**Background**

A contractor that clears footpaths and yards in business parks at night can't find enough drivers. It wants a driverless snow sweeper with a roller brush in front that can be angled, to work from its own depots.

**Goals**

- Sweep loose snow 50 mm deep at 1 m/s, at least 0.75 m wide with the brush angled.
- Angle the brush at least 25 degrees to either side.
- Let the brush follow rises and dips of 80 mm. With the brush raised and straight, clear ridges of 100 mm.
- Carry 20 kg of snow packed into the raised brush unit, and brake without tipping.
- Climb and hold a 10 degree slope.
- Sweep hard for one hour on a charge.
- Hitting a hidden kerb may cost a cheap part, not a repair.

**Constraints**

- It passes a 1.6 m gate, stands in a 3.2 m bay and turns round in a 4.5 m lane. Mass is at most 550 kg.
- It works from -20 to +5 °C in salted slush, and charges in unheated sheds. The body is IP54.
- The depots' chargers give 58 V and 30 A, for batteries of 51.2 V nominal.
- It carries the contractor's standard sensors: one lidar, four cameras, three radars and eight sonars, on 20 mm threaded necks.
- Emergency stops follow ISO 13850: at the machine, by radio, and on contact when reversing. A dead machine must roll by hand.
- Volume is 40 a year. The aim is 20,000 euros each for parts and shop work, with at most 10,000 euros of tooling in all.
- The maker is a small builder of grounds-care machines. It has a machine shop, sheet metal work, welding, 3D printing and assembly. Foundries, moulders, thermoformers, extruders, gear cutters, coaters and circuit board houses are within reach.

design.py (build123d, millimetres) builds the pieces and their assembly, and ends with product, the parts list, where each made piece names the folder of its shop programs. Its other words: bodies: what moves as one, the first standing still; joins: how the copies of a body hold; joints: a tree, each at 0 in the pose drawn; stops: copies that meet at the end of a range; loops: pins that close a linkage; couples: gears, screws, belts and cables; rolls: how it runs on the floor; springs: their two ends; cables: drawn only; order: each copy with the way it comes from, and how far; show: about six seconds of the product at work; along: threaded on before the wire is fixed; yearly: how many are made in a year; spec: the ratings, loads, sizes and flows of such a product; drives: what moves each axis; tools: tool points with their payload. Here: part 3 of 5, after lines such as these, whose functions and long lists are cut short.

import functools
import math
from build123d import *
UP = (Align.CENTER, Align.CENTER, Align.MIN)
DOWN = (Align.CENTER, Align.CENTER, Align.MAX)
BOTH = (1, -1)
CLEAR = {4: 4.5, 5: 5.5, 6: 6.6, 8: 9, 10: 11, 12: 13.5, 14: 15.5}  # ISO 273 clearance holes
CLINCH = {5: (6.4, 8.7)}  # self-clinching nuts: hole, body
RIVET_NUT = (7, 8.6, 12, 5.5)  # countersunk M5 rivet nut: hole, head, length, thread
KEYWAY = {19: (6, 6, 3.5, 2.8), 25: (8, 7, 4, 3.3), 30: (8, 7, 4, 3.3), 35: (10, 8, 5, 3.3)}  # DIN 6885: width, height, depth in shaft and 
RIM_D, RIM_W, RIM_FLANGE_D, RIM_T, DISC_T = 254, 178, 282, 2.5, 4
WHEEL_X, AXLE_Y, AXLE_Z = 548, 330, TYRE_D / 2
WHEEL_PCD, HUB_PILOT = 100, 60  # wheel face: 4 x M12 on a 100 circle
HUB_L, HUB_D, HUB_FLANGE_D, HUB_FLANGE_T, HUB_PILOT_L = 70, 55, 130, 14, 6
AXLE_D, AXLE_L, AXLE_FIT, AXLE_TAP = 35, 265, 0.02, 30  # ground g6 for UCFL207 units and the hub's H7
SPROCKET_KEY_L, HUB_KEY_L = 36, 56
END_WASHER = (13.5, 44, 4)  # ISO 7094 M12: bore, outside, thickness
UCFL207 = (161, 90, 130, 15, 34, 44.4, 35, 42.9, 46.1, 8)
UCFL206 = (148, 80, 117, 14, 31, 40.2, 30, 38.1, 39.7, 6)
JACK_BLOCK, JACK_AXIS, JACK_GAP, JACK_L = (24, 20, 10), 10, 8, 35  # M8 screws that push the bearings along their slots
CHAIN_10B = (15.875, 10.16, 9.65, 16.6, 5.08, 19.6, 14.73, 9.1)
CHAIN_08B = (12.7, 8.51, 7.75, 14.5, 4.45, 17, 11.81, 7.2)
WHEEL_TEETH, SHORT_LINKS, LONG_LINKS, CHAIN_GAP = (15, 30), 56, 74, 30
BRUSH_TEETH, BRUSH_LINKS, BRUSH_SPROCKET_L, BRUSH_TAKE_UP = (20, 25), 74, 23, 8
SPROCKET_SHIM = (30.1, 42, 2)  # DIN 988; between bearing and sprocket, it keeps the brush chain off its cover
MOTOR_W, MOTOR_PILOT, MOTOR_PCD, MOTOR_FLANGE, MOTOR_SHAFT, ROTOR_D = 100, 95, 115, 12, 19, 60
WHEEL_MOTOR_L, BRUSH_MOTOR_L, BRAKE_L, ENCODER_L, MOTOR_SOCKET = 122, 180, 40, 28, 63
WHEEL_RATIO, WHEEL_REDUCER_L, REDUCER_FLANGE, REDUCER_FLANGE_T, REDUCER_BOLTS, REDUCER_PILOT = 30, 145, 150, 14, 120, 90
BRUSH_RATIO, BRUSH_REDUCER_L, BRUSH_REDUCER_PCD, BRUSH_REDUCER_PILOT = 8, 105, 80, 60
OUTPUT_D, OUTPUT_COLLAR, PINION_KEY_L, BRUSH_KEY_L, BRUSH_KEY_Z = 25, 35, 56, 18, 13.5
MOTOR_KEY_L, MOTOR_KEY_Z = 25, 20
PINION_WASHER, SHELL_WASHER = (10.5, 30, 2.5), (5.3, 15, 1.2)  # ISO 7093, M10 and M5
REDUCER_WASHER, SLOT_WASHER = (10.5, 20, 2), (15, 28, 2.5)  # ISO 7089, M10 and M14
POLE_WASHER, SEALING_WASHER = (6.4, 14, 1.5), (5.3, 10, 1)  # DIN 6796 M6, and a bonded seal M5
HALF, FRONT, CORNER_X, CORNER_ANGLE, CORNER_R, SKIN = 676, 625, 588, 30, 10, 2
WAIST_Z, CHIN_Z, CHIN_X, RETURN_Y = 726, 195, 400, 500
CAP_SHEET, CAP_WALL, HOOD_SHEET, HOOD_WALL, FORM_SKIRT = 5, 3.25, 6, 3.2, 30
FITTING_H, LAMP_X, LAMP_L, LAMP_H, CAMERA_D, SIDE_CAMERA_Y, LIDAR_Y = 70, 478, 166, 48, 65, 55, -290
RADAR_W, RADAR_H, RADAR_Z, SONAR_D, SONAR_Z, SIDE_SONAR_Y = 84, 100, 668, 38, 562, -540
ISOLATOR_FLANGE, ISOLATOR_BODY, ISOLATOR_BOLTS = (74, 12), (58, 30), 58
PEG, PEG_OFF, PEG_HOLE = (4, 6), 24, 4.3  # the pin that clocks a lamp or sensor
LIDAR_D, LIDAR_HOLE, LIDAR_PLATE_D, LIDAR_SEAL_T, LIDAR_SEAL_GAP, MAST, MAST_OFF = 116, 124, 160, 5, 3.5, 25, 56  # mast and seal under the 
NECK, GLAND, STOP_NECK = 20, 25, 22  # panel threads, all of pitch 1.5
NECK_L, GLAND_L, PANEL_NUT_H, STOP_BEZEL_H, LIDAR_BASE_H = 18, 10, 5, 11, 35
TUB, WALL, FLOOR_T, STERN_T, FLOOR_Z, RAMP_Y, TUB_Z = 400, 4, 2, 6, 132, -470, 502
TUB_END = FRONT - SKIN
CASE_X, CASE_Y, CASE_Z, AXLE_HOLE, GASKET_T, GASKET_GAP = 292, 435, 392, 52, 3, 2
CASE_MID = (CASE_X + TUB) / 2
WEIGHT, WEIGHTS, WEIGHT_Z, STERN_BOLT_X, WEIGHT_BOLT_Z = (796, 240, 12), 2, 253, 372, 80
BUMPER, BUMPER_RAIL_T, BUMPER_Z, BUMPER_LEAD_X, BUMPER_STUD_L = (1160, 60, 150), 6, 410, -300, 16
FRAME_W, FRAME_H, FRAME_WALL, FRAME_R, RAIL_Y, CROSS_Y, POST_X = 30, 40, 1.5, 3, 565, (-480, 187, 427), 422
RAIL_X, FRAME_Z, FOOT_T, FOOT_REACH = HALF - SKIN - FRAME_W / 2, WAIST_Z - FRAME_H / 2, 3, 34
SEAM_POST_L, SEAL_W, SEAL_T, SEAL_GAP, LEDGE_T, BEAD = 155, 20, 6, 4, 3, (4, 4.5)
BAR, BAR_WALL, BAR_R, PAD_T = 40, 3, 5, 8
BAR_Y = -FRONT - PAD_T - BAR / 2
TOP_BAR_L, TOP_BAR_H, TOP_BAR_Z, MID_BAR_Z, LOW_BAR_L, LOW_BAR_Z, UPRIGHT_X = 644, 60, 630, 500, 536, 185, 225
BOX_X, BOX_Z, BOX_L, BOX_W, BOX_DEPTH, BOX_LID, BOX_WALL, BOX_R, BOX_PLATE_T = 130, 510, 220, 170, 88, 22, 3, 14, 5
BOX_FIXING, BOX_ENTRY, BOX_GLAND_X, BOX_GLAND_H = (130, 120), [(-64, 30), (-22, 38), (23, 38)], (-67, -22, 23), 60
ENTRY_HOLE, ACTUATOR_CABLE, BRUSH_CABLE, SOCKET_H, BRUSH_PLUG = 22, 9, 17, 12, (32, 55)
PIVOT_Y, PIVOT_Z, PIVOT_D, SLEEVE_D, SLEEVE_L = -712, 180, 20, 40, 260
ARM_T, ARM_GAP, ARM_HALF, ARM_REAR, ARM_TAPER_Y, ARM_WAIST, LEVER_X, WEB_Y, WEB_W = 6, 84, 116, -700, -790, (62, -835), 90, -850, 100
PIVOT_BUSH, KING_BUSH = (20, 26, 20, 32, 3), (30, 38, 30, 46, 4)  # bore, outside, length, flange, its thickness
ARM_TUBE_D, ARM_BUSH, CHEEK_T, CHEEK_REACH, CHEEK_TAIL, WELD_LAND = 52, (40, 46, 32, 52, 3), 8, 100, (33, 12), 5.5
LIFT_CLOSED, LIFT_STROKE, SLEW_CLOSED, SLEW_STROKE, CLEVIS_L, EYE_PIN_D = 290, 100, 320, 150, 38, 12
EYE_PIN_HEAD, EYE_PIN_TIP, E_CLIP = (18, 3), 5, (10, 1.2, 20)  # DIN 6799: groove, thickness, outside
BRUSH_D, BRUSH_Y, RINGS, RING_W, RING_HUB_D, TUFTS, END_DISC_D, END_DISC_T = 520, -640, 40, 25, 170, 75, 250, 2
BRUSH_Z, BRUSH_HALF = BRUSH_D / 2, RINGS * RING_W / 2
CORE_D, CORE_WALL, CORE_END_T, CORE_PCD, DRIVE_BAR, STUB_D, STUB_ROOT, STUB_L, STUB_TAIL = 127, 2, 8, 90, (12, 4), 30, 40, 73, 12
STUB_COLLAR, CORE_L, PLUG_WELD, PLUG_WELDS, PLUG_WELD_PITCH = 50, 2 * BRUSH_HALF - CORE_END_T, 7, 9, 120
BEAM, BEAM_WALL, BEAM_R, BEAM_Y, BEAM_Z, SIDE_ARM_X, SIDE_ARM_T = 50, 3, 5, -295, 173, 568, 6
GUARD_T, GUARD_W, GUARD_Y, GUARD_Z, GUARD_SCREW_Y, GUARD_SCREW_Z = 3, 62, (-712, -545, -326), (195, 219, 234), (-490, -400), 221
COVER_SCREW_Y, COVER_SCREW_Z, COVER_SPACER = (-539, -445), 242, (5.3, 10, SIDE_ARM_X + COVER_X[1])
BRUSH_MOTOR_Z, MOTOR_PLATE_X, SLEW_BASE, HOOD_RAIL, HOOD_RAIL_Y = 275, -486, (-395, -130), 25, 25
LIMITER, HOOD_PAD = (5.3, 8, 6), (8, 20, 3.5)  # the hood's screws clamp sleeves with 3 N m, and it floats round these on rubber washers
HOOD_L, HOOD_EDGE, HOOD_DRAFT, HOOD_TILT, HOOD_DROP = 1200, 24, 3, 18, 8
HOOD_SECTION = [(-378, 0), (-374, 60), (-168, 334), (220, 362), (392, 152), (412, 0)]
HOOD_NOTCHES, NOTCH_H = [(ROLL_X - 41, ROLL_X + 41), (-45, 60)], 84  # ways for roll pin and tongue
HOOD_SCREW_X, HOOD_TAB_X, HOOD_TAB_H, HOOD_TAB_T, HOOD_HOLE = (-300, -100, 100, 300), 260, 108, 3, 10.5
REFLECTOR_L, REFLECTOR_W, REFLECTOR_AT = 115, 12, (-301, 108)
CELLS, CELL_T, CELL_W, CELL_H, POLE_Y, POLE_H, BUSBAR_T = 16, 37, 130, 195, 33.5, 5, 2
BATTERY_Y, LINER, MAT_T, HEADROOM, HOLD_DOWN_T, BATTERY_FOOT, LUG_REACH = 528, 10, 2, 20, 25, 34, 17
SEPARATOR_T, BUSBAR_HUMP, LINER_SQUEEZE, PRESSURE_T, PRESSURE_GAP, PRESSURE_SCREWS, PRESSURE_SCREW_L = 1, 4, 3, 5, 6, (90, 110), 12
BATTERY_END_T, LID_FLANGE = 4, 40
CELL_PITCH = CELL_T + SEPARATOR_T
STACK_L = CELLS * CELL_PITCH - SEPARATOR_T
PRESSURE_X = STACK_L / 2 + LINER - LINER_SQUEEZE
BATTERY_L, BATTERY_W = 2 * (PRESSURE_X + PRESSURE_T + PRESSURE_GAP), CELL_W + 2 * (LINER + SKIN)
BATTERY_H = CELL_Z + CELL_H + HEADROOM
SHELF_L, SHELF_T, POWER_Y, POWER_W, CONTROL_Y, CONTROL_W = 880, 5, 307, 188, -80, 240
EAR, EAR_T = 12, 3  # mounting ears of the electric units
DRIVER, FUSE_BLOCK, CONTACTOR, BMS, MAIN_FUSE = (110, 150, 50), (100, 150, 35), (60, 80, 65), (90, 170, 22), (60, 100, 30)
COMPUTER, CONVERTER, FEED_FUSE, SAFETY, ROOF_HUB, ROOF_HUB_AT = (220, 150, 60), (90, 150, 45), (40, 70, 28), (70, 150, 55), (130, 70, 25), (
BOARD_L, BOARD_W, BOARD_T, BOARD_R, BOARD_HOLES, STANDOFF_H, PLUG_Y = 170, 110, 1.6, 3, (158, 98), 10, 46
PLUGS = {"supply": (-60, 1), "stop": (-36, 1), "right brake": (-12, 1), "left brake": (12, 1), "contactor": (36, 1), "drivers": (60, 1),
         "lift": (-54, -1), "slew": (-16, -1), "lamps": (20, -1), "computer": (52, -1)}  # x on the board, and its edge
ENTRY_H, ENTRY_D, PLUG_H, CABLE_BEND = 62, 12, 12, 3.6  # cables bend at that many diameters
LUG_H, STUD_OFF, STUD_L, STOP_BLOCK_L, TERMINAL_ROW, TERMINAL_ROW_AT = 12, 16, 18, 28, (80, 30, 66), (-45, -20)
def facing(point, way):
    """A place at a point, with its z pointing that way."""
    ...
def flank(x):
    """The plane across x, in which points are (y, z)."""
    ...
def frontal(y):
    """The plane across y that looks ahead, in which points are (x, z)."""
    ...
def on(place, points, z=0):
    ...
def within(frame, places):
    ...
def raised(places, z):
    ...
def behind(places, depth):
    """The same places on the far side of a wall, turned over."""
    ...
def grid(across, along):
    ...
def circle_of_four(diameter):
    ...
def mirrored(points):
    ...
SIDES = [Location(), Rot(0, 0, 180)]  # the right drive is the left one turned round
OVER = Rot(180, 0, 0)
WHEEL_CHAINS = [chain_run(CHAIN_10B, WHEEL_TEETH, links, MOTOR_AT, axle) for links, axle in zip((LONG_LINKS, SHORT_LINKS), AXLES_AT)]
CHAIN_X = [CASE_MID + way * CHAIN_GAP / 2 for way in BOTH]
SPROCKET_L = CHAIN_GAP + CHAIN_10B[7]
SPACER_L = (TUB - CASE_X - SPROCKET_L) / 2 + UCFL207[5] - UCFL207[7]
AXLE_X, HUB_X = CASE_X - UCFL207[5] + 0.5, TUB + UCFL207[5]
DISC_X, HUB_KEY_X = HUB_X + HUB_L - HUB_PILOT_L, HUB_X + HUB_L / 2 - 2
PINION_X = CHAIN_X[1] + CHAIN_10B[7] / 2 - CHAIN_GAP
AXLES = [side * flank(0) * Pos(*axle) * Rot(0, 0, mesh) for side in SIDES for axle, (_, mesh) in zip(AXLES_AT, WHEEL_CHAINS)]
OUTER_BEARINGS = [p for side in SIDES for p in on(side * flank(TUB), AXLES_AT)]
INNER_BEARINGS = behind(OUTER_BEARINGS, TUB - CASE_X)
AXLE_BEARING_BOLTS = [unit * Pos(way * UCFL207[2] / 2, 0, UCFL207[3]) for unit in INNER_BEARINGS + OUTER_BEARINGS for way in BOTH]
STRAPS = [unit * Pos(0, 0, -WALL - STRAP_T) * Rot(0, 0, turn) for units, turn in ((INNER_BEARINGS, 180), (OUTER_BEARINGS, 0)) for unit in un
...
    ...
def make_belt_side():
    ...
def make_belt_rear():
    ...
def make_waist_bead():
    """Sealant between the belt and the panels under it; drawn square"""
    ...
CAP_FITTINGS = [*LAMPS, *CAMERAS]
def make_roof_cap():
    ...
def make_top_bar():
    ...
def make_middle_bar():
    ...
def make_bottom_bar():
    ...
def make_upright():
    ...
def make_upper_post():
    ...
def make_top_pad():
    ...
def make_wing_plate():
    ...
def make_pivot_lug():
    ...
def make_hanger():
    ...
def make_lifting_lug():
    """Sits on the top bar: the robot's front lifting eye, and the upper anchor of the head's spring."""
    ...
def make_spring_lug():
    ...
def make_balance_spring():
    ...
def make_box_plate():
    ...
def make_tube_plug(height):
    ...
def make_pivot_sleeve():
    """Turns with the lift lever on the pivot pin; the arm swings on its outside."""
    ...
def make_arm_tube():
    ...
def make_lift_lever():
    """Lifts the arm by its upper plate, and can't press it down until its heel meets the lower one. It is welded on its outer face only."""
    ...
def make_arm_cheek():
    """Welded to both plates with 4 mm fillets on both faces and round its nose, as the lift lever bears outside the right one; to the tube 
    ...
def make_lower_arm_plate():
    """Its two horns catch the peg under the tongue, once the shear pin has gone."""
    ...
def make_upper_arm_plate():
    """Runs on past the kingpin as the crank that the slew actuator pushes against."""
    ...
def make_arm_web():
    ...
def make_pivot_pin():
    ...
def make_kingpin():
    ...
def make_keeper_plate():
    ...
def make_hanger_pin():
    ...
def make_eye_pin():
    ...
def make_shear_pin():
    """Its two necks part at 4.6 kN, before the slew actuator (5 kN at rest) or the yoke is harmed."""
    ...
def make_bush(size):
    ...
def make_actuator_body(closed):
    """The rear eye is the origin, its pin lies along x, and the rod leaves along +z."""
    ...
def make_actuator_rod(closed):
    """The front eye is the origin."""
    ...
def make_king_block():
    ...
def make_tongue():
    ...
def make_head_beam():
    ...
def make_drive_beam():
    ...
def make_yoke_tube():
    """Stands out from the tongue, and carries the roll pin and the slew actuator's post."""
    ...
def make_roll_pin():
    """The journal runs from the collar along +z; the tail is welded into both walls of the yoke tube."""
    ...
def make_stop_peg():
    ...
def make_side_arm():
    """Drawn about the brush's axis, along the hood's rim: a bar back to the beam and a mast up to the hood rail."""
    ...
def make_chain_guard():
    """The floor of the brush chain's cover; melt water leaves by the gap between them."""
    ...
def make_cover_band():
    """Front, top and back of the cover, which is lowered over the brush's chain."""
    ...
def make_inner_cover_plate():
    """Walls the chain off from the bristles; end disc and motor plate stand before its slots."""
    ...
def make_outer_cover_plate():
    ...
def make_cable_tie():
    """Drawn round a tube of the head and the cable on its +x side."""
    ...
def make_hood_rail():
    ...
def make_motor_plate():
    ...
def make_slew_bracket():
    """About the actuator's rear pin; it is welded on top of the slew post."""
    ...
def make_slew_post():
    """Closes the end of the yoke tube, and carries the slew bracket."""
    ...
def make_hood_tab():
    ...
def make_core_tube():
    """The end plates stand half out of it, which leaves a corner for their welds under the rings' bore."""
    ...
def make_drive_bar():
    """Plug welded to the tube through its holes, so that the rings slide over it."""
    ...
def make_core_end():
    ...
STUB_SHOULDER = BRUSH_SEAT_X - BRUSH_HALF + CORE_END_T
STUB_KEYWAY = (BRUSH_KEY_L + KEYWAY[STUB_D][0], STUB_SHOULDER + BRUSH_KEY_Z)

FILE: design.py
def make_stub_shaft():
    """Its collar squares it on the end plate, and its tail is fillet welded on the inside before the plate goes into the tube.

    Both ends have a keyway, so that a brush which wears to a taper can be turned round."""
    seat = (STUB_D - AXLE_FIT) / 2
    with BuildPart() as stub:
        revolve(half_section((0, -STUB_TAIL), (STUB_ROOT / 2 - 1, -STUB_TAIL), (STUB_ROOT / 2, 1 - STUB_TAIL), (STUB_ROOT / 2, CORE_END_T), (STUB_COLLAR / 2, CORE_END_T),
                             (STUB_COLLAR / 2, STUB_SHOULDER), (seat, STUB_SHOULDER),
                             (seat, STUB_L - 1), (seat - 1, STUB_L), (0, STUB_L)), Axis.Z)
        shaft_keyway(STUB_D, *STUB_KEYWAY)
    return stub.part


def make_end_disc():
    with BuildPart() as disc:
        with BuildSketch():
            Circle(END_DISC_D / 2)
            Circle(36, mode=Mode.SUBTRACT)  # clears the sprocket's hub
            with Locations(*circle_of_four(CORE_PCD)):
                Circle(CLEAR[8] / 2, mode=Mode.SUBTRACT)
        extrude(amount=END_DISC_T)
    return disc.part


def make_brush_ring():
    """Tufts of bristle on a moulded hub; their number is odd, so rings turned by half a turn are staggered. Each tuft is solid"""
    root, tip = RING_HUB_D / 2 - 5, BRUSH_D / 2 - 0.15
    tuft = [Vector(root, -2.5), Vector(tip, -8), Vector(tip, 8), Vector(root, 2.5)]
    with BuildPart() as wafer:
        with BuildSketch(Plane.XY.offset(2 - RING_W / 2)):
            Polygon(*[corner.rotate(Axis.Z, 360 * k / TUFTS) for k in range(TUFTS) for corner in tuft], align=None)
        extrude(amount=RING_W - 4)
        Cylinder(RING_HUB_D / 2, RING_W)
        Hole(CORE_D / 2 + 0.2)
        Box(CORE_D + 2 * DRIVE_BAR[1] + 1, DRIVE_BAR[0] + 0.5, RING_W, mode=Mode.SUBTRACT)
    return wafer.part


@functools.cache
def hood_form(inset):
    """The hood as a solid, that far under its skin and with a skirt to trim off."""
    with BuildPart() as hood:
        with Locations((0, 0, -FORM_SKIRT)):
            Box(HOOD_L + 50, 2 * BRUSH_D, BRUSH_D, align=UP)
        for facet in [*map(hood_facet, range(len(HOOD_SECTION) - 1)), *map(hood_cheek, BOTH)]:
            split(bisect_by=Plane(facet).offset(-inset), keep=Keep.BOTTOM)
        fillet([edge for edge in hood.edges() if edge.center().Z > 0], HOOD_EDGE - inset)
    return hood.part


def make_hood():
    with BuildPart() as hood:
        add(hood_form(0))
        add(hood_form(HOOD_WALL), mode=Mode.SUBTRACT)
        split(bisect_by=Plane.XY)
        for left, right in HOOD_NOTCHES:
            with Locations(Rot(HOOD_ROOF_TILT, 0, 0) * Pos((left + right) / 2, HOOD_SECTION[-1][0], NOTCH_H)):
                Box(right - left, 80, 200, align=DOWN, mode=Mode.SUBTRACT)
        drill(HOOD_ROOF_SCREWS + HOOD_BACK_SCREWS, HOOD_HOLE, HOOD_WALL + 1)  # wide, as the plastic shrinks in frost
    return hood.part


def make_reflector():
    with BuildPart() as strip:
        extrude(oblong(REFLECTOR_L, REFLECTOR_W), 2)
    return strip.part


# ---------------------------------------------------------------- battery

def make_battery_tray():
    """One of two halves, which are welded along the bottom."""
    with BuildPart() as tray:
        extrude(Plane.YZ * bent([(0, 0), (BATTERY_W / 2, 0), (BATTERY_W / 2, BATTERY_H - GASKET_GAP)], SKIN, SKIN), BATTERY_L / 2, both=True)
    return tray.part


def make_battery_end():
    x = BATTERY_L / 2
    with BuildPart() as end:
        extrude(Plane.XZ * bent([(x, BATTERY_H - GASKET_GAP), (x, 0), (x + BATTERY_FOOT, 0)], BATTERY_END_T, BATTERY_END_T), BATTERY_W / 2, both=True)
        drill(BATTERY_LID_SCREWS, CLINCH[5][0], 10)
        drill(BATTERY_FOOT_SCREWS, CLEAR[6], BATTERY_END_T)
        drill(STACK_SCREWS, 8, PRESSURE_SCREW_L)
    return end.part


def make_battery_lid():
    """Its long flanges keep it flat against the hold-down pad."""
    x, y, top = BATTERY_L / 2 + BATTERY_END_T + SKIN, BATTERY_W / 2 + 2 * SKIN, BATTERY_H + SKIN
    ends, sides = [(x, BATTERY_H - 24), (x, top)], [(y, top - LID_FLANGE), (y, top)]
    with BuildPart() as lid:
        extrude(Plane.XZ * bent([*ends, *mirrored(ends)], SKIN, SKIN), BATTERY_W / 2 - SKIN, both=True)
        extrude(Plane.YZ * bent([*sides, *mirrored(sides)], SKIN, SKIN), x - 3 * SKIN, both=True)
        drill(BATTERY_LID_SCREWS, CLEAR[5], SKIN)
        drill(BATTERY_TOP_NUTS, 4, 10)
        drill(GROMMETS, 16, SKIN)
    return lid.part


def pad(length, width, thickness):
    with BuildPart() as part:
        Box(length, width, thickness, align=UP)
    return part.part


def make_lid_gasket():
    """Seals the battery box, and insulates its lid from the cells' poles."""
    with BuildPart() as gasket:
        Box(BATTERY_L + BATTERY_END_T, BATTERY_W, GASKET_T, align=DOWN)
        drill(GROMMETS, 20, SKIN + GASKET_T, Pos(0, 0, BATTERY_H))
    return gasket.part


def make_side_liner():
    return pad(STACK_L, CELL_H, LINER)


def make_base_liner():
    """Keeps the heating mat off the steel."""
    return pad(BATTERY_L, BATTERY_W - 4 * SKIN, LINER)


def make_pressure_plate():
    """Four screws push it onto the end liner, which keeps some 3 kN on the cells as they swell."""
    return pad(CELL_W, CELL_H, PRESSURE_T)


def make_cell_separator():
    return pad(CELL_W, CELL_H, SEPARATOR_T)


def make_end_liner():
    """Drawn as cut; the pressure plate squeezes it by a third."""
    return pad(CELL_W, CELL_H, LINER)


def make_hold_down_pad():
    """Lies on the cells and both pressure plates. Drawn as cut; the lid squeezes it by a third."""
    return pad(2 * (PRESSURE_X + PRESSURE_T), 30, HOLD_DOWN_T)


def make_heating_mat():
    return pad(STACK_L, CELL_W, MAT_T)


def make_cell():
    with BuildPart() as cell:
        Box(CELL_T, CELL_W, CELL_H, align=UP)
        fillet(cell.edges().filter_by(Axis.Z), 3)
        with Locations(*[(0, way * POLE_Y, CELL_H) for way in BOTH]):
            Cylinder(9, POLE_H, align=UP)
        drill([Pos(0, way * POLE_Y, CELL_H + POLE_H) for way in BOTH], 6, 10)
    return cell.part


def make_busbar():
    """Copper foils, pressed solid at both slotted ends; the hump between them gives as the cells move."""
    half = [(3, BUSBAR_HUMP), (8, 0), (CELL_PITCH / 2 + 11, 0)]
    with BuildPart() as bar:
        extrude(Plane.XZ * bent([*mirrored(half), *half], BUSBAR_T, BUSBAR_T), 11, both=True)
        with BuildSketch():
            with GridLocations(CELL_PITCH, 0, 2, 1):
                SlotCenterToCenter(1.5, CLEAR[6])
        extrude(amount=BUSBAR_T, mode=Mode.SUBTRACT)
    return bar.part


def make_cable_lug():
    with BuildPart() as lug:
        with BuildSketch():
            with Locations((0, -LUG_REACH / 2)):
                SlotCenterToCenter(LUG_REACH, 15, rotation=90)
            Circle(CLEAR[6] / 2, mode=Mode.SUBTRACT)
        extrude(amount=BUSBAR_T)
        with Locations((0, -LUG_REACH, 0)):
            Cylinder(5.5, LUG_H, align=UP)
    return lug.part


def make_grommet(bore, hole, wall):
    inner, seat = bore / 2, hole / 2
    with BuildPart() as grommet:
        revolve(half_section((inner, 2), (seat + 3, 2), (seat + 3, 0), (seat, 0), (seat, -wall), (seat + 1, -wall), (seat, -wall - 3), (inner, -wall - 3)), Axis.Z)
    return grommet.part


# ---------------------------------------------------------------- electrics

def shelf(place, width, taps):
    with BuildPart() as plate:
        with BuildSketch():
            RectangleRounded(SHELF_L, width, 8)
            with Locations(*SHELF_SCREWS_AT):
                Circle(CLEAR[5] / 2, mode=Mode.SUBTRACT)
        extrude(amount=-SHELF_T)
        drill(taps, 4, 10, place)
    return plate.part


def make_heat_plate():
    return shelf(POWER, POWER_W, POWER_SCREWS)


def make_control_shelf():
    return shelf(CONTROL, CONTROL_W, CONTROL_SCREWS + STANDOFFS)


POST_H = 10
DRIVER_POSTS = {"plus": (25, 55), "minus": (-25, 35), "motor": (0, -55), "feedback": (-35, -25), "bus": (35, -25), "bus out": (35, 5)}
FUSE_BLOCK_POSTS = {"plus": (30, 58), "minus": (-30, 58), **{f"{pole} {k}": (x, y - pitch * k) for pole, x, y, pitch, ways in (("plus", 25, 36, 26, 3), ("minus", -25, 27, 30, 4)) for k in range(ways)}}
CONTACTOR_POSTS = {"in": (15, 20), "out": (-15, 20), "feed": (15, -25), "coil": (-15, -25), "mirror": (0, -3)}
SAFETY_POSTS = {name: (18 * (-1) ** k, 56 - 28 * (k // 2)) for k, name in enumerate(("mirror 1", "mirror 2", "coil", "bumper", "left stop", "reset", "supply", "right stop", "board", "release"))}
ROOF_HUB_POSTS = {name: (48 - 32 * (k // 2), 18 * (-1) ** k) for k, name in enumerate(("camera 0", "camera 3", "camera 1", "antenna", "lamps", "trunk", "camera 2", "lamp feed"))}
BMS_POSTS = {"cells": (-25, 70), "load": (25, -70), "charge": (25, 70), "sense": (-25, -70), "heater": (-25, -45), "bus": (0, 40)}
MAIN_FUSE_POSTS = {"in": (0, -35), "out": (-12, 35), "charge": (14, 35)}
FEED_FUSE_POSTS = {"in": (0, 22), "out": (0, -22)}
CONVERTER_POSTS = {"plus": (22, 58), "minus": (-22, 58), "board": (-22, -58), "computer": (22, -58), "safety": (0, -58)}
COMPUTER_POSTS = {**{k: (-90 + 24 * k, -58) for k in range(8)}, **{8 + k: (-90 + 24 * k, 58) for k in range(5)}, "supply": (60, 58), "bus": (90, 58)}


def make_unit(size, posts, fins=0):
    """A potted or sealed electric unit on a foot with ears, with its studs and sockets on top; their boots and plugs are plain posts"""
    width, length, height = size
    with BuildPart() as unit:
        Box(width, length, height, align=UP)
        chamfer(unit.edges().group_by(Axis.Z)[-1], 2)
        Box(width, length + 2 * EAR, EAR_T, align=UP)
        drill(on(Pos(0, 0, EAR_T), ears(size)), CLEAR[4], EAR_T)
        with Locations(*[(*post, height) for post in posts.values()]):
            Cylinder(7, POST_H, align=UP)
        if fins:
            with Locations((0, 0, height)), GridLocations((width - 20) / fins, 0, fins, 1):
                Box(3, length - 70, POST_H, align=UP)
    return unit.part


def make_roof_hub():
    """Gathers the cap's leads, so that it hangs on two plugs only."""
    with BuildPart() as hub:
        Box(*ROOF_HUB, align=UP)
        chamfer(hub.edges().group_by(Axis.Z)[-1], 2)
        with Locations(*[(*post, ROOF_HUB[2]) for post in ROOF_HUB_POSTS.values()]):
            Cylinder(7, POST_H, align=UP)
    return hub.part


def enclosure_base():
    with BuildPart() as base:
        with BuildSketch():
            RectangleRounded(BOX_L, BOX_W, BOX_R)
        extrude(amount=BOX_DEPTH)
        with BuildSketch(Plane.XY.offset(BOX_WALL)):
            RectangleRounded(BOX_L - 2 * BOX_WALL, BOX_W - 2 * BOX_WALL, BOX_R - BOX_WALL)
            with Locations(*LID_SCREWS_AT):
                RectangleRounded(19, 19, 6, mode=Mode.SUBTRACT)  # corner bosses
        extrude(amount=BOX_DEPTH, mode=Mode.SUBTRACT)
        drill(on(Pos(0, 0, BOX_DEPTH), LID_SCREWS_AT), 4, 14)
    return base.part


def make_junction_box():
    with BuildPart() as box:
        add(enclosure_base())
        with Locations((*TERMINAL_ROW_AT, BOX_WALL)):
            Box(*TERMINAL_ROW, align=UP)
        drill(on(Pos(0, 0, BOX_WALL), grid(*BOX_FIXING)), CLEAR[5], BOX_WALL)
        drill(on(Pos(0, 0, BOX_WALL), BOX_ENTRY), ENTRY_HOLE, BOX_WALL)
        drill(BOX_GLANDS_AT, GLAND + 0.5, BOX_WALL)
    return box.part


def make_controller_box():
    with BuildPart() as box:
        add(enclosure_base())
        drill(on(Pos(0, 0, BOX_WALL), grid(*BOARD_HOLES)), CLEAR[4], BOX_WALL)
        drill([facing((x, edge * BOX_W / 2, ENTRY_H), (0, edge, 0)) for x, edge in PLUGS.values()], ENTRY_D, BOX_WALL)  # membrane entries
    return box.part


def make_box_lid():
    with BuildPart() as lid:
        with BuildSketch():
            RectangleRounded(BOX_L, BOX_W, BOX_R)
        extrude(amount=BOX_LID)
        fillet(lid.edges().group_by(Axis.Z)[-1], 6)
        with BuildSketch():
            RectangleRounded(BOX_L - 2 * BOX_WALL, BOX_W - 2 * BOX_WALL, BOX_R - BOX_WALL)
            with Locations(*LID_SCREWS_AT):
                RectangleRounded(19, 19, 6, mode=Mode.SUBTRACT)
        extrude(amount=BOX_LID - BOX_WALL, mode=Mode.SUBTRACT)
        with Locations(*on(Pos(0, 0, BOX_LID), LID_SCREWS_AT)):
            CounterBoreHole(CLEAR[4] / 2, 4, BOX_LID / 2 + 1)
    return lid.part


def make_controller_board():
    with BuildPart() as board:
        with BuildSketch():
            RectangleRounded(BOARD_L, BOARD_W, BOARD_R)
            with Locations(*grid(*BOARD_HOLES)):
                Circle(4.3 / 2, mode=Mode.SUBTRACT)
        extrude(amount=BOARD_T)
    return board.part


def neck(diameter):
    """The threaded neck by which a fitting is held in its panel, and through which its lead leaves."""
    Cylinder(diameter / 2, NECK_L, align=DOWN)


def clocked_neck():
    """A neck, and beside it the pin that keeps the fitting from turning."""
    neck(NECK)
    with Locations((PEG_OFF, 0)):
        Cylinder(PEG[0] / 2, PEG[1], align=DOWN)


def lamp_outline(side, start, stop):
    """Part of a headlamp's face, from its inner end to its slanted outer end."""
    slant = 30 if stop == LAMP_L / 2 else 0
    return outline([(side * start, -LAMP_H / 2), (side * (stop - slant), -LAMP_H / 2), (side * stop, LAMP_H / 2), (side * start, LAMP_H / 2)], 6)


def make_lamp_housing(side):
    with BuildPart() as housing:
        extrude(lamp_outline(side, -LAMP_L / 2, LAMP_L / 2), 4)
        extrude(lamp_outline(side, 6, LAMP_L / 2), 10)
        clocked_neck()
    return housing.part


def make_lamp_lens():
    with BuildPart() as lens:
        with BuildSketch():
            RectangleRounded(LAMP_L / 2 + 4, LAMP_H, 6)
        extrude(amount=7)
        fillet(lens.edges().group_by(Axis.Z)[-1], 3)
    return lens.part


def make_camera():
    r = CAMERA_D / 2
    with BuildPart() as camera:
        revolve(half_section((0, 0), (r, 0), (r, 7), (r - 5, 12), (18, 12), (15, 8), (10, 8), (6, 11), (0, 12)), Axis.Z)
        clocked_neck()
    return camera.part


def make_radar():
    with BuildPart() as radar:
        with BuildSketch():
            RectangleRounded(RADAR_W, RADAR_H, 6)
        extrude(amount=8)
        chamfer(radar.edges().group_by(Axis.Z)[-1], 2)
        clocked_neck()
    return radar.part


def make_sonar():
    r = SONAR_D / 2
    with BuildPart() as sonar:
        revolve(half_section((0, 0), (r, 0), (r, 10), (r - 2, 12), (r - 6, 12), (r - 6, 10), (0, 10)), Axis.Z)
        neck(NECK)
    return sonar.part


def make_lidar_base():
    with BuildPart() as base:
        revolve(half_section((0, 0), (LIDAR_D / 2, 0), (LIDAR_D / 2, LIDAR_BASE_H - 14), (50, LIDAR_BASE_H), (0, LIDAR_BASE_H)), Axis.Z)
        clocked_neck()
    return base.part


def make_lidar_dome():
    with BuildPart() as dome:
        Cylinder(39, 44, align=UP)
        fillet(dome.edges().group_by(Axis.Z)[-1], 32)
    return dome.part


def make_antenna():
    with BuildPart() as antenna:
        Cylinder(45, 20, align=UP)
        chamfer(antenna.edges().group_by(Axis.Z)[-1], 4)
    return antenna.part

def make_stop_body():
    """Fits the standard 22.3 panel hole."""
    with BuildPart() as body:
        Cylinder(30, 1, align=UP)
        Cylinder(15, STOP_BEZEL_H, align=UP)
        neck(STOP_NECK)
        with Locations((0, 0, -NECK_L)):
            Box(14, 14, STOP_BLOCK_L, align=DOWN)  # contacts
    return body.part


def make_stop_head():
    with BuildPart() as head:
        Cylinder(9, 12, align=UP)
        with Locations((0, 0, 9)):
            Cylinder(20, 19, align=UP)
        fillet(head.edges().group_by(Axis.Z)[-1], 8)
    return head.part


def make_isolator():
    """Screwed on by its flange; a barrier stands between its two M8 studs."""
    (width, thickness), (body, depth) = ISOLATOR_FLANGE, ISOLATOR_BODY
    with BuildPart() as isolator:
        with BuildSketch():
            RectangleRounded(width, width, 8)
            with Locations(*grid(ISOLATOR_BOLTS, ISOLATOR_BOLTS)):
                Circle(CLEAR[4] / 2, mode=Mode.SUBTRACT)
        extrude(amount=thickness)
        Cylinder(28, thickness + 6, align=UP)
        Box(52, 12, thickness + 24, align=UP)
        Cylinder(body / 2, depth, align=DOWN)
        Box(body - 6, 3, depth + STUD_L + 2, align=DOWN)
        with Locations(*[(0, way * STUD_OFF, -depth) for way in BOTH]):
            Cylinder(4, STUD_L, align=DOWN)
    return isolator.part


def make_reset_button():
    with BuildPart() as button:
        revolve(half_section((0, 0), (15, 0), (15, 9), (11, 9), (11, 7), (0, 7)), Axis.Z)
        neck(STOP_NECK)
    return button.part


def make_release_sleeve():
    with BuildPart() as sleeve:
        extrude(hexagon(32), 8)
        neck(GLAND)
    return sleeve.part


def make_release_handle():
    """Pulled and turned, it holds both brakes open."""
    with BuildPart() as handle:
        Cylinder(5, 28, align=UP)
        with Locations((0, 0, 30)):
            Cylinder(9, 80, rotation=(0, 90, 0))
    return handle.part


def make_brush_socket():
    with BuildPart() as socket:
        extrude(hexagon(32), SOCKET_H)
        Cylinder(GLAND / 2, GLAND_L, align=DOWN)
    return socket.part


def make_brush_plug():
    """Drawn mated; its pins and key are left out"""
    r, length = BRUSH_PLUG[0] / 2, BRUSH_PLUG[1]
    with BuildPart() as plug:
        revolve(half_section((0, 0), (r + 2, 0), (r + 2, 18), (r - 2, 18), (r - 2, length - 10), (BRUSH_CABLE / 2 + 2, length), (0, length)), Axis.Z)
    return plug.part


def make_charge_socket():
    """With its cap screwed on."""
    with BuildPart() as socket:
        revolve(half_section((0, 0), (22, 0), (22, 4), (17, 4), (17, 8), (20, 8), (20, 22), (18, 24), (0, 24)), Axis.Z)
        neck(GLAND)
    return socket.part


def make_gland(cable):
    """Drawn with its seal closed onto the cable."""
    with BuildPart() as gland:
        extrude(hexagon(30), 19)
        revolve(half_section((0, 19), (14.5, 19), (14, 25), (10, 30), (0, 30)), Axis.Z)
        Cylinder(GLAND / 2, GLAND_L, align=DOWN)
        Hole(cable / 2)
    return gland.part


# ---------------------------------------------------------------- fasteners

SOCKET_HEADS = {4: (7, 3), 5: (8.5, 4), 6: (10, 5), 8: (13, 6)}  # ISO 4762: head, key
BUTTON_HEADS = {4: (7.6, 2.2, 2.5), 5: (9.5, 2.75, 3), 6: (10.5, 3.3, 4), 8: (14, 4.4, 5)}  # ISO 7380: head, its height, key
HEXAGONS = {4: (7, 2.8, 5), 6: (10, 4, 7), 8: (13, 5.3, 9.5), 10: (16, 6.4, 11.4), 12: (18, 7.5, 14.4), 14: (21, 8.8, 12.8)}  # across flats, bolt head, nut


def hexagon(across):
    with BuildSketch() as shape:
        RegularPolygon(across / 2, 6, major_radius=False)
    return shape.sketch


def shank(diameter, length):
    revolve(half_section((0, 0), (diameter / 2, 0), (diameter / 2, 0.6 - length), (diameter / 2 - 0.6, -length), (0, -length)), Axis.Z)


def make_socket_screw(diameter, length):
    head, key = SOCKET_HEADS[diameter]
    with BuildPart() as screw:
        Cylinder(head / 2, diameter, align=UP)
        chamfer(screw.edges().group_by(Axis.Z)[-1], diameter / 12)
        extrude(Plane.XY.offset(diameter) * hexagon(key), -diameter / 2, mode=Mode.SUBTRACT)
        shank(diameter, length)
    return screw.part


def make_button_screw(diameter, length):
    head, height, key = BUTTON_HEADS[diameter]
    with BuildPart() as screw:
        revolve(half_section((0, 0), (head / 2, 0), (head / 2, 0.15 * height), (0.45 * head, 0.4 * height), (0.22 * head, height), (0, height)), Axis.Z)
        extrude(Plane.XY.offset(height) * hexagon(key), -0.6 * height, mode=Mode.SUBTRACT)
        shank(diameter, length)
    return screw.part


def make_hex_bolt(diameter, length):
    across, height, _ = HEXAGONS[diameter]
    with BuildPart() as bolt:
        extrude(hexagon(across), height)
        shank(diameter, length)
    return bolt.part


def make_nut(diameter, across, height):
    with BuildPart() as nut:
        extrude(hexagon(across), height)
        Hole(diameter / 2)
    return nut.part


def make_hex_nut(diameter):
    return make_nut(diameter, HEXAGONS[diameter][0], HEXAGONS[diameter][2])


def make_eye_nut():
    """DIN 582, M12"""
    with BuildPart() as nut:
        Cylinder(15, 11, align=UP)
        with Locations((0, 0, 27)):
            Torus(21, 5.5, rotation=(90, 0, 0))
        Cylinder(12 / 2, 20, align=UP, mode=Mode.SUBTRACT)
    return nut.part


def make_clinch_nut(diameter):
    hole, body = CLINCH[diameter]
    with BuildPart() as nut:
        Cylinder(body / 2, 2, align=UP)
        Cylinder(hole / 2, 0.9, align=DOWN)
        Hole(diameter / 2)
    return nut.part


def make_clinch_stud(diameter, length):
    with BuildPart() as stud:
        Cylinder(diameter / 2, length, align=UP)
        chamfer(stud.edges().group_by(Axis.Z)[-1], 0.48)
    return stud.part


def make_rivet_nut():
    """Drawn without the bulge that setting raises behind the wall"""
    hole, head, length, thread = RIVET_NUT
    with BuildPart() as nut:
        revolve(half_section((2.8, 0), (head / 2, 0), (hole / 2, (hole - head) / 2), (hole / 2, 0.4 - length), (hole / 2 - 0.4, -length), (2.5, -length),
                             (2.5, thread - length), (2.8, thread - length)), Axis.Z)
    return nut.part


def make_standoff():
    with BuildPart() as standoff:
        extrude(hexagon(7), STANDOFF_H)
        drill([Pos(0, 0, STANDOFF_H)], 4, 8)
        shank(4, 8)
    return standoff.part


def make_key(diameter, length, form="A"):
    """Form A has round ends; form B is square, and bears over its whole length."""
    width, height, _, _ = KEYWAY[diameter]
    with BuildPart() as key:
        with BuildSketch():
            (SlotOverall if form == "A" else Rectangle)(length, width)
        extrude(amount=height)
    return key.part


def make_e_clip():
    groove, thickness, outside = E_CLIP
    with BuildPart() as clip:
        Cylinder(outside / 2, thickness, align=UP)
        Hole(groove / 2)
        Box(outside, 0.7 * groove, thickness, align=(Align.MIN, Align.CENTER, Align.MIN), mode=Mode.SUBTRACT)
    return clip.part


def make_grub_screw(diameter, length):
    with BuildPart() as screw:
        shank(diameter, length)
        extrude(hexagon(diameter / 2), -length / 2, mode=Mode.SUBTRACT)
    return screw.part


# ---------------------------------------------------------------- where the copies stand

def both_sides(place):
    return [side * place for side in SIDES]


SPROCKETS = [axle * Pos(0, 0, CHAIN_X[k % 2]) * (Location() if k % 2 else OVER) for k, axle in enumerate(AXLES)]
INNER_SPACERS, OUTER_SPACERS = raised(AXLES, CASE_MID - SPROCKET_L / 2 - SPACER_L), raised(AXLES, CASE_MID + SPROCKET_L / 2)
AXLE_ENDS = [axle * Pos(0, 0, CASE_X - UCFL207[5]) * OVER for axle in AXLES] + raised(AXLES, HUB_X + HUB_L)
WHEEL_BOLTS = [p for axle in AXLES for p in on(axle, circle_of_four(WHEEL_PCD), DISC_X + DISC_T)]
PINION_COLLAR, BRUSH_COLLAR = PINION_X - CASE_X, BRUSH_SEAT_X + MOTOR_PLATE_X
PINIONS = [reducer * Pos(0, 0, x - CASE_X) * OVER for reducer in WHEEL_REDUCERS for x in CHAIN_X]
REDUCER_WASHERS = behind(REDUCER_BOLT_PLACES, REDUCER_FLANGE_T + WALL)
DRIVE_REDUCERS, DRIVE_MOTORS = [*WHEEL_REDUCERS, HEAD * BRUSH_REDUCER], [*WHEEL_MOTORS, HEAD * BRUSH_MOTOR]
PINION_ENDS = [*raised(WHEEL_REDUCERS, PINION_COLLAR + 2 * CHAIN_GAP), DRIVE_REDUCERS[2] * Pos(0, 0, BRUSH_COLLAR + BRUSH_SPROCKET_L)]
MOTOR_SCREWS = [p for motor in DRIVE_MOTORS for p in behind(on(motor, circle_of_four(MOTOR_PCD)), MOTOR_FLANGE)]
AXLE_GRUBS = [p for unit in INNER_BEARINGS + OUTER_BEARINGS for p in within(unit, grubs(UCFL207))]
MOTOR_KEYS = [motor * key_place(MOTOR_SHAFT, MOTOR_KEY_Z) for motor in DRIVE_MOTORS]
BRAKES, ENCODERS = raised(WHEEL_MOTORS, -WHEEL_MOTOR_L), raised(WHEEL_MOTORS, -WHEEL_MOTOR_L - BRAKE_L)

STANDING = Rot(0, 90, 0)
FLANKS = [flank(HALF - SKIN), flank(-HALF)]
PANEL_SCREWS = LIP_SCREWS + STERN_SCREWS + BULKHEAD_SCREWS
LAMP_LENSES = [lamp * Pos(side * (2 - LAMP_L / 4), 0, 4) for lamp, side in zip(LAMPS, BOTH)]
CAP_NUTS, NOSE_NUTS, TAIL_NUTS = behind(CAP_FITTINGS, CAP_WALL), behind(RADARS + SONARS, SKIN), behind([TAIL_RADAR, *TAIL_SONARS], SKIN)
NECK_NUTS = CAP_NUTS + NOSE_NUTS + TAIL_NUTS + behind([LIDAR_SEAT], FOOT_T)
GLAND_NUTS = behind([*NOSE_GLANDS, RELEASE, CHARGE_SOCKET], SKIN) + behind(BOX_GLANDS, BOX_WALL)

PAD_PLANE = frontal(-FRONT - PAD_T / 2)
TUBE_ENDS = [[facing((side * length / 2, BAR_Y, z), (side, 0, 0)) for side in BOTH] for length, z in ((2 * UPRIGHT_X + BAR, MID_BAR_Z), (LOW_BAR_L, LOW_BAR_Z))]
TOP_BAR_ENDS = [side * flank(TOP_BAR_L / 2) * Pos(way * BAR_Y, TOP_BAR_Z) for side, way in zip(SIDES, BOTH)]
PIVOT_BUSHES, ARM_BUSHES = [raised([middle, middle * OVER], length / 2) for middle, length in ((PIVOT, SLEEVE_L), (ARM_TUBE, ARM_TUBE_L))]
KING_BLOCKS = [HEAD * Pos(0, 0, PIVOT_Z), HEAD * ROLL]
KING_BUSHES = raised([block * turn for block in KING_BLOCKS for turn in (Location(), OVER)], BLOCK_H / 2)
ROLL_END = HEAD * ROLL * Pos(0, 0, ROLL_GRIP / 2)
E_CLIPS = raised([HANGER_PIN], -HANGER_GRIP - E_CLIP[1]) + raised([SHEAR_PIN, *EYE_PINS], -EYE_GRIP - E_CLIP[1])
HITCH_NUTS, BOX_WASHERS = behind(HITCH_BOLTS, PAD_T + SKIN + WALL), on(BOX, grid(*BOX_FIXING), BOX_WALL)
BOX_GROMMETS = behind(on(BOX, BOX_ENTRY), 0)
BOX_LIDS = raised([BOX, CONTROLLER], BOX_DEPTH)
BOX_LID_SCREWS = [p for lid in BOX_LIDS for p in on(lid, LID_SCREWS_AT, BOX_LID / 2 - 1)]

ROLLER, ROLLER_ENDS, SHELL = HEAD * BRUSH, within(HEAD, BRUSH_ENDS), HEAD * HOOD
END_DISC_SCREWS = [p for end in ROLLER_ENDS for p in on(end, circle_of_four(CORE_PCD), BRUSH_HALF + END_DISC_T)]
ROLLER_BEARINGS, ROLLER_BOLTS = within(HEAD, BRUSH_BEARINGS), within(HEAD, BRUSH_BEARING_BOLTS)
ROLLER_NUTS, ROLLER_GRUBS = behind(ROLLER_BOLTS, SLOT_WASHER[2] + SIDE_ARM_T + UCFL206[3]), [p for unit in ROLLER_BEARINGS for p in within(unit, grubs(UCFL206))]
BRUSH_REDUCER_SCREWS = on(DRIVE_REDUCERS[2], circle_of_four(BRUSH_REDUCER_PCD), ARM_T)
BRUSH_KEYS = [DRIVE_REDUCERS[2] * key_place(OUTPUT_D, BRUSH_COLLAR + BRUSH_KEY_Z), ROLLER * key_place(STUB_D, BRUSH_SEAT_X + BRUSH_KEY_Z)]
ROOF_SCREWS, TAB_SCREWS = within(SHELL, HOOD_ROOF_SCREWS), within(SHELL, HOOD_BACK_SCREWS)
HOOD_PADS, TAB_NUTS = raised(ROOF_SCREWS + TAB_SCREWS, -LIMITER[2]), behind(TAB_SCREWS, LIMITER[2] + HOOD_TAB_T)
HOOD_RIVET_NUTS = HOOD_PADS[:len(ROOF_SCREWS)]
SHELL_WASHERS, GUARD_NUTS = CAP_SCREWS + ROOF_SCREWS + TAB_SCREWS, behind(within(HEAD, GUARD_SCREWS), SIDE_ARM_T + GUARD_T)
COVER_SPACERS = behind(within(HEAD, COVER_SCREWS), SIDE_ARM_T)
COVER_NUTS = raised(COVER_SPACERS, COVER_SPACER[2] + SKIN)

POLE_WASHERS = within(BATTERY, [*(p for bar in BUSBARS for p in on(bar, [(way * CELL_PITCH / 2, 0) for way in BOTH], BUSBAR_T)), *raised(CELL_LUGS, BUSBAR_T)])
BATTERY_BOLTS = within(BATTERY, BATTERY_FOOT_SCREWS)
FRAME_BOLTS = FOOT_BOLTS + BATTERY_BOLTS
FRAME_NUTS = behind(FOOT_BOLTS, FOOT_T + SKIN) + behind(BATTERY_BOLTS, BATTERY_END_T + FLOOR_T) + behind(on(BUMPER_PLACE, BUMPER_STUDS_AT), STERN_T)
UNIT_SCREWS, LID_NUTS = POWER_SCREWS + CONTROL_SCREWS, within(BATTERY, BATTERY_TOP_NUTS)
BOARD_SCREWS = raised(STANDOFFS, STANDOFF_H + BOARD_T)
SPONSON_NUTS = behind(LIP_SCREWS, 2 * SKIN) + behind(SHELF_SCREWS, SHELF_T + SKIN)
BELT_NUTS, BATTERY_END_NUTS = behind(CAP_SCREWS, CAP_WALL + SKIN), behind(within(BATTERY, BATTERY_LID_SCREWS), SKIN + BATTERY_END_T)
CLINCH_NUTS = BELT_NUTS + TAB_NUTS + BATTERY_END_NUTS + SPONSON_NUTS + behind(BULKHEAD_SCREWS, SKIN + WALL) + GUARD_NUTS + COVER_NUTS
SPONSON_SEALS = [Pos(0, 0, TUB_Z - SKIN / 2) * side * Rot(0, turn, 0) for side in SIDES for turn in (0, 180)]
DECK_FRONT = Pos(0, CROSS_Y[1] + (FRAME_W + SEAL_W) / 2, WAIST_Z)
SEAM_LINES = [Plane(origin=seam.position, x_dir=(0, 0, 1), z_dir=seam.z_axis.direction).location for seam in SEAMS]


if __name__ == "__main__":
    floor, tub_wall, front_bulkhead, stern_plate = make_floor(), make_tub_wall(), make_front_bulkhead(), make_stern_plate()
    case_wall, case_lid, case_gasket = make_case_wall(), make_case_lid(), make_case_gasket()
    left_sponson, right_sponson = make_left_sponson(), make_right_sponson()
    sponson_seal, seam_post, seam_seal, waist_bead = make_sponson_seal(), make_seam_post(), make_seam_seal(), make_waist_bead()
    deck_ledge, deck_seal = make_deck_ledge(), make_deck_seal()
    case_rib, bearing_strap, jack_block = make_case_rib(), make_bearing_strap(), make_jack_block()
    counterweight, bumper_rail, bumper = make_counterweight(), make_bumper_rail(), make_bumper()

    axle, axle_spacer, hub, tyre, rim = make_axle(), make_axle_spacer(), make_hub(), make_tyre(), make_rim()
    axle_bearing, axle_bearing_ring = make_bearing_housing(UCFL207), make_bearing_ring(UCFL207)
    wheel_pinion, wheel_sprocket = make_sprocket(CHAIN_10B, WHEEL_TEETH[0], OUTPUT_D, 57, CHAIN_GAP), make_sprocket(CHAIN_10B, WHEEL_TEETH[1], AXLE_D, 90, SPROCKET_L)
    long_chain, short_chain = [make_chain(CHAIN_10B, pins) for pins, _ in WHEEL_CHAINS]
    sprocket_key, hub_key, pinion_key, brush_key = make_key(AXLE_D, SPROCKET_KEY_L, "B"), make_key(AXLE_D, HUB_KEY_L), make_key(OUTPUT_D, PINION_KEY_L), make_key(OUTPUT_D, BRUSH_KEY_L, "B")
    wheel_reducer, wheel_output = make_reducer_case(WHEEL_REDUCER_L, REDUCER_PILOT, True), make_reducer_output(WHEEL_REDUCER_L, PINION_COLLAR, 2 * CHAIN_GAP, PINION_KEY_L, CHAIN_GAP - 0.5)
    wheel_stator, wheel_rotor, reducer_input = make_motor_stator(WHEEL_MOTOR_L), make_motor_rotor(WHEEL_MOTOR_L, BRAKE_L + 10), make_reducer_input()
    motor_brake, motor_encoder, motor_key = make_motor_brake(), make_motor_encoder(), make_key(MOTOR_SHAFT, MOTOR_KEY_L)

    left_rail, right_rail, frame_post, post_foot = make_left_rail(), make_right_rail(), make_frame_post(), make_post_foot()
    front_cross_tube, middle_cross_tube, rear_cross_tube = make_front_cross_tube(), make_middle_cross_tube(), make_rear_cross_tube()
    nose_panel, tail_panel, flank_panel, side_door, deck = make_nose_panel(), make_tail_panel(), make_flank_panel(), make_side_door(), make_deck()
    belt_front, belt_side, belt_rear, roof_cap = make_belt_front(), make_belt_side(), make_belt_rear(), make_roof_cap()
    lidar_mast, lidar_plate, lidar_seal = make_lidar_mast(), make_lidar_plate(), make_lidar_seal()

    top_bar, middle_bar, bottom_bar, upright, upper_post = make_top_bar(), make_middle_bar(), make_bottom_bar(), make_upright(), make_upper_post()
    top_pad, wing_plate, pivot_lug, hanger, box_plate = make_top_pad(), make_wing_plate(), make_pivot_lug(), make_hanger(), make_box_plate()
    square_plug, oblong_plug = make_tube_plug(BAR), make_tube_plug(TOP_BAR_H)
    pivot_sleeve, lift_lever, arm_tube, arm_cheek, arm_web = make_pivot_sleeve(), make_lift_lever(), make_arm_tube(), make_arm_cheek(), make_arm_web()
    lower_arm_plate, upper_arm_plate = make_lower_arm_plate(), make_upper_arm_plate()
    pivot_pin, kingpin, hanger_pin, eye_pin = make_pivot_pin(), make_kingpin(), make_hanger_pin(), make_eye_pin()
    pivot_bush, arm_bush, king_bush = make_bush(PIVOT_BUSH), make_bush(ARM_BUSH), make_bush(KING_BUSH)
    keeper_plate, e_clip = make_keeper_plate(), make_e_clip()
    lifting_lug, spring_lug, balance_spring, shear_pin = make_lifting_lug(), make_spring_lug(), make_balance_spring(), make_shear_pin()
    lift_actuator, lift_rod = make_actuator_body(LIFT_CLOSED), make_actuator_rod(LIFT_CLOSED)
    slew_actuator, slew_rod = make_actuator_body(SLEW_CLOSED), make_actuator_rod(SLEW_CLOSED)

    king_block, tongue, head_beam, side_arm, hood_rail = make_king_block(), make_tongue(), make_head_beam(), make_side_arm(), make_hood_rail()
    motor_plate, slew_bracket, hood_tab, hood, reflector = make_motor_plate(), make_slew_bracket(), make_hood_tab(), make_hood(), make_reflector()
    slew_post, chain_guard, cable_tie = make_slew_post(), make_chain_guard(), make_cable_tie()
    yoke_tube, roll_pin, drive_beam, stop_peg = make_yoke_tube(), make_roll_pin(), make_drive_beam(), make_stop_peg()
    cover_band, inner_cover_plate, outer_cover_plate, cover_spacer = make_cover_band(), make_inner_cover_plate(), make_outer_cover_plate(), ring(*COVER_SPACER)
    core_tube, drive_bar, core_end, stub_shaft = make_core_tube(), make_drive_bar(), make_core_end(), make_stub_shaft()
    end_disc, brush_ring, hood_pad, limiter = make_end_disc(), make_brush_ring(), ring(*HOOD_PAD), ring(*LIMITER)
    brush_bearing, brush_bearing_ring = make_bearing_housing(UCFL206), make_bearing_ring(UCFL206)
    brush_pinion, brush_sprocket = make_sprocket(CHAIN_08B, BRUSH_TEETH[0], OUTPUT_D, 65, BRUSH_SPROCKET_L), make_sprocket(CHAIN_08B, BRUSH_TEETH[1], STUB_D, 70, BRUSH_SPROCKET_L)
    brush_chain = make_chain(CHAIN_08B, BRUSH_CHAIN)
    brush_reducer, brush_output = make_reducer_case(BRUSH_REDUCER_L, BRUSH_REDUCER_PILOT, False), make_reducer_output(BRUSH_REDUCER_L, BRUSH_COLLAR, BRUSH_SPROCKET_L, STUB_KEYWAY[0], BRUSH_KEY_Z)
    brush_stator, brush_rotor = make_motor_stator(BRUSH_MOTOR_L), make_motor_rotor(BRUSH_MOTOR_L, 0)

    battery_tray, battery_end, battery_lid, lid_gasket = make_battery_tray(), make_battery_end(), make_battery_lid(), make_lid_gasket()
    side_liner, end_liner, hold_down_pad, heating_mat = make_side_liner(), make_end_liner(), make_hold_down_pad(), make_heating_mat()
    base_liner, pressure_plate, cell_separator = make_base_liner(), make_pressure_plate(), make_cell_separator()
    cell, busbar, cable_lug, grommet = make_cell(), make_busbar(), make_cable_lug(), make_grommet(11, 16, SKIN)

    feed_fuse, small_grommet, large_grommet = make_unit(FEED_FUSE, FEED_FUSE_POSTS), *(make_grommet(cable, ENTRY_HOLE, BOX_WALL) for cable in (ACTUATOR_CABLE, BRUSH_CABLE))
    battery_manager, main_fuse = make_unit(BMS, BMS_POSTS), make_unit(MAIN_FUSE, MAIN_FUSE_POSTS)
    heat_plate, control_shelf = make_heat_plate(), make_control_shelf()
    motor_driver, fuse_block, contactor = make_unit(DRIVER, DRIVER_POSTS), make_unit(FUSE_BLOCK, FUSE_BLOCK_POSTS), make_unit(CONTACTOR, CONTACTOR_POSTS)
    computer, converter = make_unit(COMPUTER, COMPUTER_POSTS, 14), make_unit(CONVERTER, CONVERTER_POSTS, 6)
    junction_box, controller_box, box_lid, controller_board = make_junction_box(), make_controller_box(), make_box_lid(), make_controller_board()
    left_lamp, right_lamp, lamp_lens = make_lamp_housing(1), make_lamp_housing(-1), make_lamp_lens()
    camera, radar, sonar, lidar_base, lidar_dome, antenna = make_camera(), make_radar(), make_sonar(), make_lidar_base(), make_lidar_dome(), make_antenna()
    stop_body, stop_head, isolator, charge_socket = make_stop_body(), make_stop_head(), make_isolator(), make_charge_socket()
    actuator_gland, brush_gland = make_gland(ACTUATOR_CABLE), make_gland(BRUSH_CABLE)
    safety_controller, roof_hub, reset_button = make_unit(SAFETY, SAFETY_POSTS), make_roof_hub(), make_reset_button()
    release_sleeve, release_handle, brush_socket, brush_plug = make_release_sleeve(), make_release_handle(), make_brush_socket(), make_brush_plug()

    socket_m4x8, socket_m4x20, socket_m5x10 = make_socket_screw(4, 8), make_socket_screw(4, 20), make_socket_screw(5, 10)
    socket_m6x16, socket_m8x20, socket_m8x25 = make_socket_screw(6, 16), make_socket_screw(8, 20), make_socket_screw(8, 25)
    button_m5x10, button_m5x12, button_m5x16 = make_button_screw(5, 10), make_button_screw(5, 12), make_button_screw(5, 16)
    button_m4x8, button_m5x20, button_m8x16 = make_button_screw(4, 8), make_button_screw(5, 20), make_button_screw(8, 16)
    bolt_m6x10, bolt_m10x20, bolt_m10x35 = make_hex_bolt(6, 10), make_hex_bolt(10, 20), make_hex_bolt(10, 35)
    bolt_m12x20, bolt_m12x25, bolt_m12x35, bolt_m14x40 = make_hex_bolt(12, 20), make_hex_bolt(12, 25), make_hex_bolt(12, 35), make_hex_bolt(14, 40)
    grub_m6x6, grub_m8x8, grub_m8x12 = make_grub_screw(6, 6), make_grub_screw(8, 8), make_grub_screw(8, PRESSURE_SCREW_L)
    bolt_m8x35, bolt_m12x45, bolt_m14x30, socket_m5x45, eye_nut = make_hex_bolt(8, JACK_L), make_hex_bolt(12, 45), make_hex_bolt(14, 30), make_socket_screw(5, 45), make_eye_nut()
    nut_m4, nut_m6, nut_m10, nut_m12, nut_m14 = make_hex_nut(4), make_hex_nut(6), make_hex_nut(10), make_hex_nut(12), make_hex_nut(14)
    neck_nut, stop_nut, gland_nut = make_nut(NECK, 26, PANEL_NUT_H), make_nut(STOP_NECK, 27, PANEL_NUT_H), make_nut(GLAND, 32, PANEL_NUT_H)
    end_washer, pinion_washer, washer_m10, washer_m14 = ring(*END_WASHER), ring(*PINION_WASHER), ring(*REDUCER_WASHER), ring(*SLOT_WASHER)
    shell_washer, pole_washer, sealing_washer, sprocket_shim = ring(*SHELL_WASHER), ring(*POLE_WASHER), ring(*SEALING_WASHER), ring(*SPROCKET_SHIM)
    stud_m4x12, clinch_m5, rivet_nut, standoff = make_clinch_stud(4, 12), make_clinch_nut(5), make_rivet_nut(), make_standoff()

    assembly = Compound(children=[
        Location() * floor,  # Floor-1
        *[flank(x) * tub_wall for x in (TUB - WALL, -TUB)],  # Tub wall
        Location() * front_bulkhead,  # Front bulkhead-1
        frontal(TUB_END) * stern_plate,  # Stern plate-1
        *[frontal(TUB_END + k * WEIGHT[2]) * Pos(0, WEIGHT_Z) * counterweight for k in range(WEIGHTS)],  # Counterweight
        *[place * bolt_m12x45 for place in WEIGHT_BOLTS],  # Weight bolt
        *[place * eye_nut for place in WEIGHT_NUTS[:2]],  # Tow eye
        *[place * nut_m12 for place in WEIGHT_NUTS[2:]],  # Weight nut
        BUMPER_PLACE * bumper_rail,  # Bumper rail-1
        BUMPER_PLACE * Pos(0, 0, BUMPER_RAIL_T) * bumper,  # Bumper-1
        *[side * case_wall for side in SIDES],  # Case wall
        *[place * case_rib for place in RIBS],  # Case rib
        *[place * case_gasket for place in both_sides(Pos(CASE_X + 1, 0, CASE_Z + GASKET_GAP))],  # Case gasket
        *[side * case_lid for side in SIDES],  # Case lid
        *[side * place * button_m4x8 for side in SIDES for place in CASE_SCREWS],  # Case screw
        Location() * left_sponson,  # Left sponson-1
        Location() * right_sponson,  # Right sponson-1
        *[place * sponson_seal for place in SPONSON_SEALS],  # Sponson seal

        *[place * axle_bearing for place in INNER_BEARINGS + OUTER_BEARINGS],  # Axle bearing
        *[place * axle_bearing_ring for place in INNER_BEARINGS + OUTER_BEARINGS],  # Axle bearing ring
        *[place * grub_m8x8 for place in AXLE_GRUBS],  # Axle grub screw
        *[place * grub_m6x6 for place in ROLLER_GRUBS],  # Brush grub screw
        *[place * bearing_strap for place in STRAPS],  # Bearing strap
        *[place * bolt_m14x30 for place in AXLE_BEARING_BOLTS],  # Bearing bolt
        *[place * jack_block for place in JACK_BLOCKS],  # Jack block
        *[place * bolt_m8x35 for place in raised(JACKS, JACK_L)],  # Jack screw
        *[place * washer_m14 for place in raised(ROLLER_BOLTS, -SLOT_WASHER[2])],  # Bearing washer
        *[place * bolt_m14x40 for place in ROLLER_BOLTS],  # Brush bearing bolt
        *[place * nut_m14 for place in ROLLER_NUTS],  # Bearing nut
        *[place * axle for place in raised(AXLES, AXLE_X)],  # Axle
        *[place * axle_spacer for place in INNER_SPACERS + OUTER_SPACERS],  # Axle spacer
        *[place * wheel_sprocket for place in SPROCKETS],  # Wheel sprocket
        *[place * key_place(AXLE_D, CASE_MID) * sprocket_key for place in AXLES],  # Sprocket key
        *[place * key_place(AXLE_D, HUB_KEY_X) * hub_key for place in AXLES],  # Hub key
        *[place * hub for place in raised(AXLES, HUB_X)],  # Hub
        *[place * end_washer for place in AXLE_ENDS],  # Axle end washer
        *[place * bolt_m12x25 for place in raised(AXLE_ENDS, END_WASHER[2])],  # Axle end bolt
        *[place * rim for place in raised(AXLES, WHEEL_X)],  # Rim
        *[place * tyre for place in raised(AXLES, WHEEL_X)],  # Tyre
        *[place * bolt_m12x20 for place in WHEEL_BOLTS],  # Wheel bolt

        *[place * wheel_reducer for place in WHEEL_REDUCERS],  # Wheel reducer
        *[place * wheel_output for place in WHEEL_REDUCERS],  # Wheel reducer output
        *[place * reducer_input for place in WHEEL_MOTORS],  # Wheel reducer input
        *[place * wheel_stator for place in WHEEL_MOTORS],  # Wheel motor
        *[place * wheel_rotor for place in WHEEL_MOTORS],  # Wheel rotor
        *[place * motor_brake for place in BRAKES],  # Motor brake
        *[place * motor_encoder for place in ENCODERS],  # Motor encoder
        *[place * motor_key for place in MOTOR_KEYS],  # Motor key
